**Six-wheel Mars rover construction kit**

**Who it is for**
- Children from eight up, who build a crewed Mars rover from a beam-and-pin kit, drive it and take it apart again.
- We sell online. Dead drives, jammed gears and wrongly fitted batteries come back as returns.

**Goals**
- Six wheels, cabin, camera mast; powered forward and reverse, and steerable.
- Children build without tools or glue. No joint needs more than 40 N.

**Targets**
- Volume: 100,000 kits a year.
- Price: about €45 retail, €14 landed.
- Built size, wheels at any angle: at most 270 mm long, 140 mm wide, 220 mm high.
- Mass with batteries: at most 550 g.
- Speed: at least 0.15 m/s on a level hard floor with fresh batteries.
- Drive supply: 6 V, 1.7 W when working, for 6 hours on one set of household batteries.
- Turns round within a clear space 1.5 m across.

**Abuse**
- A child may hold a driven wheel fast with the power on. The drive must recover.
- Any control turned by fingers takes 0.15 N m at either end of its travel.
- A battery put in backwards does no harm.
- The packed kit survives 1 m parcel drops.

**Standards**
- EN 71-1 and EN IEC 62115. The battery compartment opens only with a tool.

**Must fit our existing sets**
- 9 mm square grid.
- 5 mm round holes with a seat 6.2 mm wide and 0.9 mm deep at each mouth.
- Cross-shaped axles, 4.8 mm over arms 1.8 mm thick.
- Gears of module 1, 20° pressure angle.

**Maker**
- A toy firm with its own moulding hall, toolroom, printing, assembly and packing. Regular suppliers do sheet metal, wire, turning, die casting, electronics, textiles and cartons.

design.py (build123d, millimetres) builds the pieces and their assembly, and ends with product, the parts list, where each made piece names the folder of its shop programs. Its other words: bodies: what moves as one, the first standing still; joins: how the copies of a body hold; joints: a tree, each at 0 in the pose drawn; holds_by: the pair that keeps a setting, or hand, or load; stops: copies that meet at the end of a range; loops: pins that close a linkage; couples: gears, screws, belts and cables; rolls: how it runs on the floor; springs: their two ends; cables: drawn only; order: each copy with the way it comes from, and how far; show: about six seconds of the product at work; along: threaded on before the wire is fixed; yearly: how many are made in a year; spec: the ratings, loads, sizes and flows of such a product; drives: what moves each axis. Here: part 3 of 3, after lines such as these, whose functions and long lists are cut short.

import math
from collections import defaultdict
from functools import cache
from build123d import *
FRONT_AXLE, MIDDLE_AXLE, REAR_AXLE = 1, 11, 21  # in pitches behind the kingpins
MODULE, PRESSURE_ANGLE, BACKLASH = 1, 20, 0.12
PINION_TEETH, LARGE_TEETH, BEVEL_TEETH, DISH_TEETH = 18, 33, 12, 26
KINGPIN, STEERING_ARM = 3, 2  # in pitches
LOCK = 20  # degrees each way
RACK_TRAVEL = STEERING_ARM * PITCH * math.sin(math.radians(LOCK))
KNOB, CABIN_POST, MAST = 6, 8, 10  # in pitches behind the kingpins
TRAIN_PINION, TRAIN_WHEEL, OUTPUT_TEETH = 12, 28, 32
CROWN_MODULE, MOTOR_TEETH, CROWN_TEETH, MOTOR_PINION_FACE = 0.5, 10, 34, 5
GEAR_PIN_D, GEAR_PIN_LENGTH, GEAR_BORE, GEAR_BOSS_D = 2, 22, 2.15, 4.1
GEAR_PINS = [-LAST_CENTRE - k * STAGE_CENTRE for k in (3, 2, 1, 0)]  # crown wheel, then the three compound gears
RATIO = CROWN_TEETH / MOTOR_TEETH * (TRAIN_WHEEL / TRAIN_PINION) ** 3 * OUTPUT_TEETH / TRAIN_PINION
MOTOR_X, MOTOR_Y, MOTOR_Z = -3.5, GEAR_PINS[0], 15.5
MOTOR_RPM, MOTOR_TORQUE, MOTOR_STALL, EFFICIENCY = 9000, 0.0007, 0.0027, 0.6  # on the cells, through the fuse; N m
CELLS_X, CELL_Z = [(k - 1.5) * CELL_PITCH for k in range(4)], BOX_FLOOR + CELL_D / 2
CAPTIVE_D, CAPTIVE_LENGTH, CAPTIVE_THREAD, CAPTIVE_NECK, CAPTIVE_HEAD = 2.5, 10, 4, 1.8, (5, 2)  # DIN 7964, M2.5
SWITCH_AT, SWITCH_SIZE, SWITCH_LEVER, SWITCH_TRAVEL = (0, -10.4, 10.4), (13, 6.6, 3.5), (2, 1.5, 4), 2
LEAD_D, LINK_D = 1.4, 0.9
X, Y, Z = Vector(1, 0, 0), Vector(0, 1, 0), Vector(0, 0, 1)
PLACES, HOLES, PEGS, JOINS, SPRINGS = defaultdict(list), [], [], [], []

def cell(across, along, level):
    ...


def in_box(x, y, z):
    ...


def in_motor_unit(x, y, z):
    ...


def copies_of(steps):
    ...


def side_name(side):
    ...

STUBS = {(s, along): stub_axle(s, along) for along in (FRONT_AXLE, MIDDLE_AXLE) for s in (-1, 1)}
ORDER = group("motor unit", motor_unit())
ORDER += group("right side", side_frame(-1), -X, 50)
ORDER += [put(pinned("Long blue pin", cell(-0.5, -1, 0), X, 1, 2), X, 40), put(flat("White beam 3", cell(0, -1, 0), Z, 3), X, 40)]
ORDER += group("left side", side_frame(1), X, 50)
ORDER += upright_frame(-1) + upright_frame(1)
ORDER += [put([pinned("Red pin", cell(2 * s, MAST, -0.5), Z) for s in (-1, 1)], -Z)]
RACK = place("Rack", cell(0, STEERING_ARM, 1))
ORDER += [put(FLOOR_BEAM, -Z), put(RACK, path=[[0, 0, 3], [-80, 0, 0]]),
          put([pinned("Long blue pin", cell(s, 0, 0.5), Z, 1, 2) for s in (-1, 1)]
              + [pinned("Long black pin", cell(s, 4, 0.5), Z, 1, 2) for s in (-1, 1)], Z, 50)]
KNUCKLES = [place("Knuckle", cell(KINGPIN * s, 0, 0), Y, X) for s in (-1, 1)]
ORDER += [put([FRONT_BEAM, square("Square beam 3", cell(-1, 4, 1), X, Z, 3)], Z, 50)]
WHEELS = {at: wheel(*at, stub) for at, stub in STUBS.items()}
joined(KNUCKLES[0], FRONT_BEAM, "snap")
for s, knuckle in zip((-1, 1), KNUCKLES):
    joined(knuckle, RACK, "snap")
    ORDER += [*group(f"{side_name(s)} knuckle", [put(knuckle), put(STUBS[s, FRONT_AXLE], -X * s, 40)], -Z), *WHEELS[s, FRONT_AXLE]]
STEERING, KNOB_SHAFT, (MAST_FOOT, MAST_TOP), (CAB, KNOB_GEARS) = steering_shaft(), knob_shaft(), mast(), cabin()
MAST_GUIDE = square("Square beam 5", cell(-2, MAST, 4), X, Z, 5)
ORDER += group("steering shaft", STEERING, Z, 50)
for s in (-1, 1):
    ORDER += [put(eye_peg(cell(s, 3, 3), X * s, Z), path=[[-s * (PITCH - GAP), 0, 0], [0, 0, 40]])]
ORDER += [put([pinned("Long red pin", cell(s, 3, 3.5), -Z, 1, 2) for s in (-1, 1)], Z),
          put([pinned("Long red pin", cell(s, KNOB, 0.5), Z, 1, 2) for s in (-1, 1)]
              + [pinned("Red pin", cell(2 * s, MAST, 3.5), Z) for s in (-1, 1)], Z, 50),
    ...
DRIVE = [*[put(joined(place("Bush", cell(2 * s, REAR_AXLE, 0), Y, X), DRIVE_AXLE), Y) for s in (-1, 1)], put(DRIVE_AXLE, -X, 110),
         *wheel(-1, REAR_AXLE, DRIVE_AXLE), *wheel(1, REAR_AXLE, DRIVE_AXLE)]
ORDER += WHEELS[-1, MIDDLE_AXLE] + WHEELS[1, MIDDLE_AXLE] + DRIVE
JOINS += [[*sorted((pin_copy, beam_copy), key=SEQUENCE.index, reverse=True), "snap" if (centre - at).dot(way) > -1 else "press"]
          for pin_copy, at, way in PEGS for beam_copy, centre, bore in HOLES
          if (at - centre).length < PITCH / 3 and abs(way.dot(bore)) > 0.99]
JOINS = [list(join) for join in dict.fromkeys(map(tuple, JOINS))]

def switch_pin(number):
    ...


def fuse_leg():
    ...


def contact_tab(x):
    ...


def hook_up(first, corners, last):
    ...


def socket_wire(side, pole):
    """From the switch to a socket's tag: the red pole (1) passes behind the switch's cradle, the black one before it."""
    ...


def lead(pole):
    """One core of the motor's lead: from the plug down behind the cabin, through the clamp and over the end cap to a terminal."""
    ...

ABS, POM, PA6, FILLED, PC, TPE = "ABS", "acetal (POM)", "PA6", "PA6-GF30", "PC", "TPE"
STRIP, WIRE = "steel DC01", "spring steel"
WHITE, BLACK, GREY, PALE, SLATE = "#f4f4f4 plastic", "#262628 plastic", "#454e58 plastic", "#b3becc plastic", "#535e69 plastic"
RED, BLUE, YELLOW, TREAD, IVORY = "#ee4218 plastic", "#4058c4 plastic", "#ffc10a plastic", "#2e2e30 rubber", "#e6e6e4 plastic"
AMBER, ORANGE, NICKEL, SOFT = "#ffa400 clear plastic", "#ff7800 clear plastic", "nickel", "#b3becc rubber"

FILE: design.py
MADE = {  # piece: mould or die, material, finish
    "Square beam 3": ("square_beam_3", ABS, BLACK),
    "Grey beam 3": ("square_beam_3", ABS, GREY),
    "Square beam 5": ("square_beam_5", ABS, BLACK),
    "Square beam 7": ("square_beam_7", ABS, BLACK),
    "Square beam 9": ("square_beam_9", ABS, BLACK),
    "Square beam 11": ("square_beam_11", ABS, BLACK),
    "Mast beam": ("mast_beam", ABS, BLACK),
    "White beam 3": ("round_beam_3", ABS, WHITE),
    "White beam 5": ("round_beam_5", ABS, WHITE),
    "Upright": ("round_beam_7", ABS, WHITE),
    "Rail": ("round_beam_7", ABS, GREY),
    "Corner beam": ("angle_beam_2", ABS, WHITE),
    "White angle beam": ("angle_beam_3", ABS, WHITE),
    "Grey angle beam": ("angle_beam_3", ABS, GREY),
    "White thin angle beam": ("thin_angle_beam", ABS, WHITE),
    "Grey thin angle beam": ("thin_angle_beam", ABS, GREY),
    "Peg beam": ("peg_beam", POM, BLACK),
    "Peg frame": ("peg_frame", POM, BLACK),
    "Knuckle": ("knuckle", POM, PALE),
    "Bearing block": ("bearing_block", ABS, GREY),
    "Eye peg": ("eye_peg", POM, PALE),
    "Red pin": ("pin", POM, RED),
    "Blue pin": ("pin", POM, BLUE),
    "Black pin": ("pin", POM, BLACK),
    "Long red pin": ("long_pin", POM, RED),
    "Long blue pin": ("long_pin", POM, BLUE),
    "Long black pin": ("long_pin", POM, BLACK),
    "Pivot pin": ("pivot_pin", POM, BLACK),
    "Axle pin": ("axle_pin", POM, BLACK),
    "Mast pin": ("mast_pin", POM, BLACK),
    "White axle": ("axle_36", PA6, WHITE),
    "Axle 45": ("axle_45", PA6, BLACK),
    "Axle 54": ("axle_54", FILLED, BLACK),
    "Axle 72": ("axle_72", PA6, BLACK),
    "Axle 81": ("axle_81", FILLED, BLACK),
    "Wheel axle": ("wheel_axle", FILLED, BLACK),
    "Stub axle": ("stub_axle", PA6, BLACK),
    "Middle stub axle": ("middle_stub_axle", PA6, GREY),
    "Half bush": ("half_bush", POM, PALE),
    "Bush": ("bush", POM, PALE),
    "Friction bush": ("friction_bush", TPE, SOFT),
    "Coupler": ("coupler", POM, GREY),
    "Pinion": ("pinion", POM, PALE),
    "Large gear": ("large_gear", POM, PALE),
    "Bevel gear": ("bevel_gear", POM, PALE),
    "Dish gear": ("dish_gear", POM, PALE),
    "Rack": ("rack", POM, PALE),
    "Cage": ("cage", POM, PALE),
    "Rim": ("rim", ABS, YELLOW),
    "Tyre": ("tyre", TPE, TREAD),
    "Cabin": ("cabin", ABS, WHITE),
    "Glazing": ("glazing", PC, AMBER),
    "Motor case right": ("motor_case_right", PC, ORANGE),
    "Motor case left": ("motor_case_left", PC, ORANGE),
    "Motor pinion": ("motor_pinion", PA6, WHITE),
    "Crown gear": ("crown_gear", POM, WHITE),
    "Compound gear": ("compound_gear", POM, WHITE),
    "Output gear": ("output_gear", PA6, WHITE),
    "Battery case": ("battery_case", ABS, SLATE),
    "Battery lid": ("battery_lid", ABS, SLATE),
    "Switch cover": ("switch_cover", ABS, SLATE),
    "Slider": ("slider", ABS, SLATE),
    "End contact": ("end_contact", STRIP, NICKEL),
    "Bridge contact": ("bridge_contact", STRIP, NICKEL),
    "Contact spring": ("contact_spring", WIRE, NICKEL),
}
MOTOR, SWITCH = "small brushed DC motor 130, 6 V, 12500 rpm", "slide switch DP3T on-off-on, 13 x 6.6, 12 V 1 A"


def hinge(name, on, at, axis, **more):
    return {"name": name, "type": "hinge", "on": on, "moves": name, "at": list(at), "axis": list(axis), **more}


def turning(steps):
    return [c for c in copies_of(steps) if "beam" not in c and "block" not in c]


TRAIN = [("third gear", "Compound gear-3", OUTPUT_TEETH), ("second gear", "Compound gear-2", TRAIN_WHEEL),
         ("first gear", "Compound gear-1", TRAIN_WHEEL), ("crown gear", "Crown gear-1", TRAIN_WHEEL)]
RATED, PEAK = (round(torque * RATIO * EFFICIENCY, 3) for torque in (MOTOR_TORQUE, MOTOR_STALL))
PINION_TURN = math.degrees(RACK_TRAVEL / (MODULE * PINION_TEETH / 2))
WHEEL_NAMES = {(s, along): f"{side_name(s)} {'front' if along == FRONT_AXLE else 'middle'} wheel" for s, along in STUBS}
BODIES = {
    "frame": [],
    "rear axle": ["Output gear-1", *copies_of(DRIVE)],
    "steering": KNUCKLES[:1], "left knuckle": KNUCKLES[1:], "rack": [RACK],
    **{WHEEL_NAMES[at]: [stub, *copies_of(WHEELS[at])] for at, stub in STUBS.items()},
    "steering shaft": turning(STEERING), "knob": turning(KNOB_SHAFT) + KNOB_GEARS,
    "mast": copies_of(MAST_FOOT + MAST_TOP),
    **{name: [copy] for name, copy, _ in TRAIN},
    "rotor": ["Motor shaft-1", "Motor pinion-1"],
    "switch": ["Switch lever-1", "Slider-1"],
}

# One rail: 6 V from four AA cells, 0.28 A at rated torque. A stall draws 0.78 A and trips the resettable fuse. One of its
# legs is soldered to the plus contact, and a wire runs from the other to the two-pole switch, whose crossed links reverse
# the motor and whose middle position is the stop.
# The switch feeds two sockets in parallel. The motor's red and black lead, 26 AWG, is clamped in its case and ends in a
# keyed plug; the capacitor lies across the motor's terminals. There is no brake, encoder or sensor.
RED_WIRE, BLACK_WIRE = "#e02830 plastic", "#3a3a3c plastic"
LINKS = [
    (RED_WIRE, hook_up(fuse_leg(), [(16, -13.8, 13.4), (14.8, -11, 11), (14.2, -8.8, 8.6), (11.5, -7.8, 7.6), (5.8, -8.1, 7.6)],
                       switch_pin(7))),
    (RED_WIRE, hook_up(switch_pin(7), [(2.2, -10, 6.2), (-2.2, -10.8, 6.2)], switch_pin(0))),
    (BLACK_WIRE, hook_up(contact_tab(CELLS_X[0]), [(CELLS_X[0], -7.2, 14.6), (-19, -8.5, 11), (-12.5, -7.8, 7.6), (-5.8, -8.1, 7.6)],
                         switch_pin(4))),
    (BLACK_WIRE, hook_up(switch_pin(4), [(-3.2, -9.7, 5.2), (0, -10.6, 3.6), (3.2, -11.7, 5)], switch_pin(3))),
    *[(colour, socket_wire(side, pole)) for side in (-1, 1) for colour, pole in ((RED_WIRE, 1), (BLACK_WIRE, -1))],
]
CABLES = [*[{"d": LEAD_D, "finish": colour, "through": lead(pole)} for colour, pole in ((RED_WIRE, 1), (BLACK_WIRE, -1))],
          *[{"d": LINK_D, "finish": colour, "through": through} for colour, through in LINKS]]

product = {
    "name": "Six-wheel Mars rover construction kit",
    "yearly": 100000,

    "pieces": {
        **{name: {"folder": folder, "material": material, "finish": finish} for name, (folder, material, finish) in MADE.items()},
        "Motor": {"bought": MOTOR, "material": "steel", "finish": "zinc steel", "grams": 16.6},
        "Motor shaft": {"bought": MOTOR, "material": "steel", "finish": "steel", "grams": 0.27},
        "Capacitor": {"bought": "ceramic disc capacitor 100 nF 50 V", "material": "ceramic", "finish": "#c8862e plastic", "grams": 0.15},
        "Socket": {"bought": "panel socket, 2 poles, 2.5 mm pitch, 2 A", "material": "nylon", "finish": IVORY, "grams": 0.3},
        "Plug": {"bought": "moulded-on plug, 2 poles, 2.5 mm pitch, keyed, 2 A", "material": "nylon", "finish": IVORY, "grams": 0.2},
        "Gear pin": {"bought": f"ISO2338 {GEAR_PIN_D}x{GEAR_PIN_LENGTH}"},
        "Case screw": {"bought": "TAPPING 2.2x16"},
        "Box screw": {"bought": "TAPPING 2.2x9.5"},
        "Lid screw": {"bought": "captive pan head screw DIN 7964 M2.5x10, waisted shank", "material": "steel", "finish": "zinc steel",
                      "grams": 0.5, "threads": [{"male": True, "d": CAPTIVE_D, "pitch": 0.45, "to": [0, 0, -CAPTIVE_LENGTH],
                                                 "from": [0, 0, CAPTIVE_THREAD - CAPTIVE_LENGTH]}]},
        "Insert": {"bought": "INSERT M2.5x4"},
        "Cell": {"bought": "CELL AA", "grams": 23},
        "Switch": {"bought": SWITCH, "material": "zinc steel", "finish": "zinc steel", "grams": 0.7},
        "Switch lever": {"bought": SWITCH, "material": "pom", "finish": "black plastic", "grams": 0.04},
        "Fuse": {"bought": "resettable PTC fuse, radial, 0.3 A 60 V, trips at 0.6 A", "material": "epoxy", "finish": "#d8b030 plastic",
                 "grams": 0.3},
    },
    "bodies": BODIES,
    "joins": JOINS,
    "joints": [
        hinge("rear axle", "frame", cell(0, REAR_AXLE, 0), X),
        *[hinge(WHEEL_NAMES[s, MIDDLE_AXLE], "frame", cell(3 * s, MIDDLE_AXLE, 0), X) for s in (-1, 1)],
        hinge("steering", "frame", cell(-KINGPIN, 0, 1), Z, range=[-LOCK, LOCK]),
        hinge("rack", "steering", cell(-KINGPIN, STEERING_ARM, 1), Z),
        hinge("left knuckle", "rack", cell(KINGPIN, STEERING_ARM, 1), Z),
        hinge("right front wheel", "steering", cell(-KINGPIN, FRONT_AXLE, 0), X),
        hinge("left front wheel", "left knuckle", cell(KINGPIN, FRONT_AXLE, 0), X),
        hinge("steering shaft", "frame", cell(0, 0, 2), Y, holds_by=["Friction bush-1", "Square beam 3-2"]),
        hinge("knob", "frame", cell(0, KNOB, 4), Z),
        hinge("mast", "frame", cell(0, MAST, -1), Z, holds_by=["Friction bush-2", MAST_GUIDE]),
        *[hinge(name, "frame", in_motor_unit(0, y, 0), X) for (name, _, _), y in zip(TRAIN, reversed(GEAR_PINS))],
        hinge("rotor", "frame", in_motor_unit(MOTOR_X, MOTOR_Y, MOTOR_Z), Z),
        {"name": "switch", "type": "slide", "on": "frame", "moves": "switch", "at": list(in_box(*SWITCH_AT)), "axis": [1, 0, 0],
         "range": [-SWITCH_TRAVEL, SWITCH_TRAVEL], "holds_by": ["Switch lever-1", "Switch-1"]},
    ],
    "loops": [{"between": ["frame", "left knuckle"], "at": list(cell(KINGPIN, 0, 1)), "axis": [0, 0, 1]}],  # the left kingpin
    "stops": [{"joint": "steering", "at": LOCK, "between": [RACK, "Square beam 9-4"]},
              {"joint": "steering", "at": -LOCK, "between": [RACK, "Square beam 9-2"]}],
    "couples": [
        {"follows": "steering shaft", "drive": "steering", "ratio": PINION_TURN / LOCK, "between": ["Pinion-1", RACK]},
        {"follows": "knob", "drive": "steering shaft", "ratio": 1, "between": ["Bevel gear-2", "Bevel gear-1"]},
        *[{"follows": name, "drive": driver, "ratio": -teeth / TRAIN_PINION, "between": [copy, driver_copy]}
          for (name, copy, teeth), (driver, driver_copy, _) in zip(TRAIN, [("rear axle", "Output gear-1", 0), *TRAIN])],
        {"follows": "rotor", "drive": "crown gear", "ratio": CROWN_TEETH / MOTOR_TEETH, "between": ["Motor pinion-1", "Crown gear-1"]},
    ],
    "drives": [{"joint": "rear axle", "by": ["Motor-1", "Motor shaft-1"], "rated": RATED, "peak": PEAK,
                "speed": round(6 * MOTOR_RPM / RATIO)}],
    "rolls": {"along": [0, -1, 0], "driven_by": "rear axle",
              "wheels": [[name, f"Tyre-{k + 1}"] for k, name in enumerate([*WHEEL_NAMES.values(), "rear axle", "rear axle"])]},
    "springs": SPRINGS,
    "cables": CABLES,
    "order": ORDER,
    "show": [{"move": {"steering": LOCK, "mast": 60}, "seconds": 0.8},
             {"move": {"steering": -LOCK, "mast": -60}, "seconds": 1.2},
             {"move": {"steering": 0, "mast": 0}, "seconds": 0.8},
             {"move": {"switch": SWITCH_TRAVEL}, "seconds": 0.3},
             {"move": {"rear axle": 720, "mast": 360}, "seconds": 2.6},
             {"move": {"switch": 0}, "seconds": 0.3}],
    "spec": {"grams": 460,
             "volts": 6, "watts": 1.7, "run_hours": 6,
             "loads": [{"joint": "rear axle", "newton_metres": PEAK},  # a wheel held fast
                       {"joint": "knob", "newton_metres": 0.15}]},  # fingers, against full lock
}
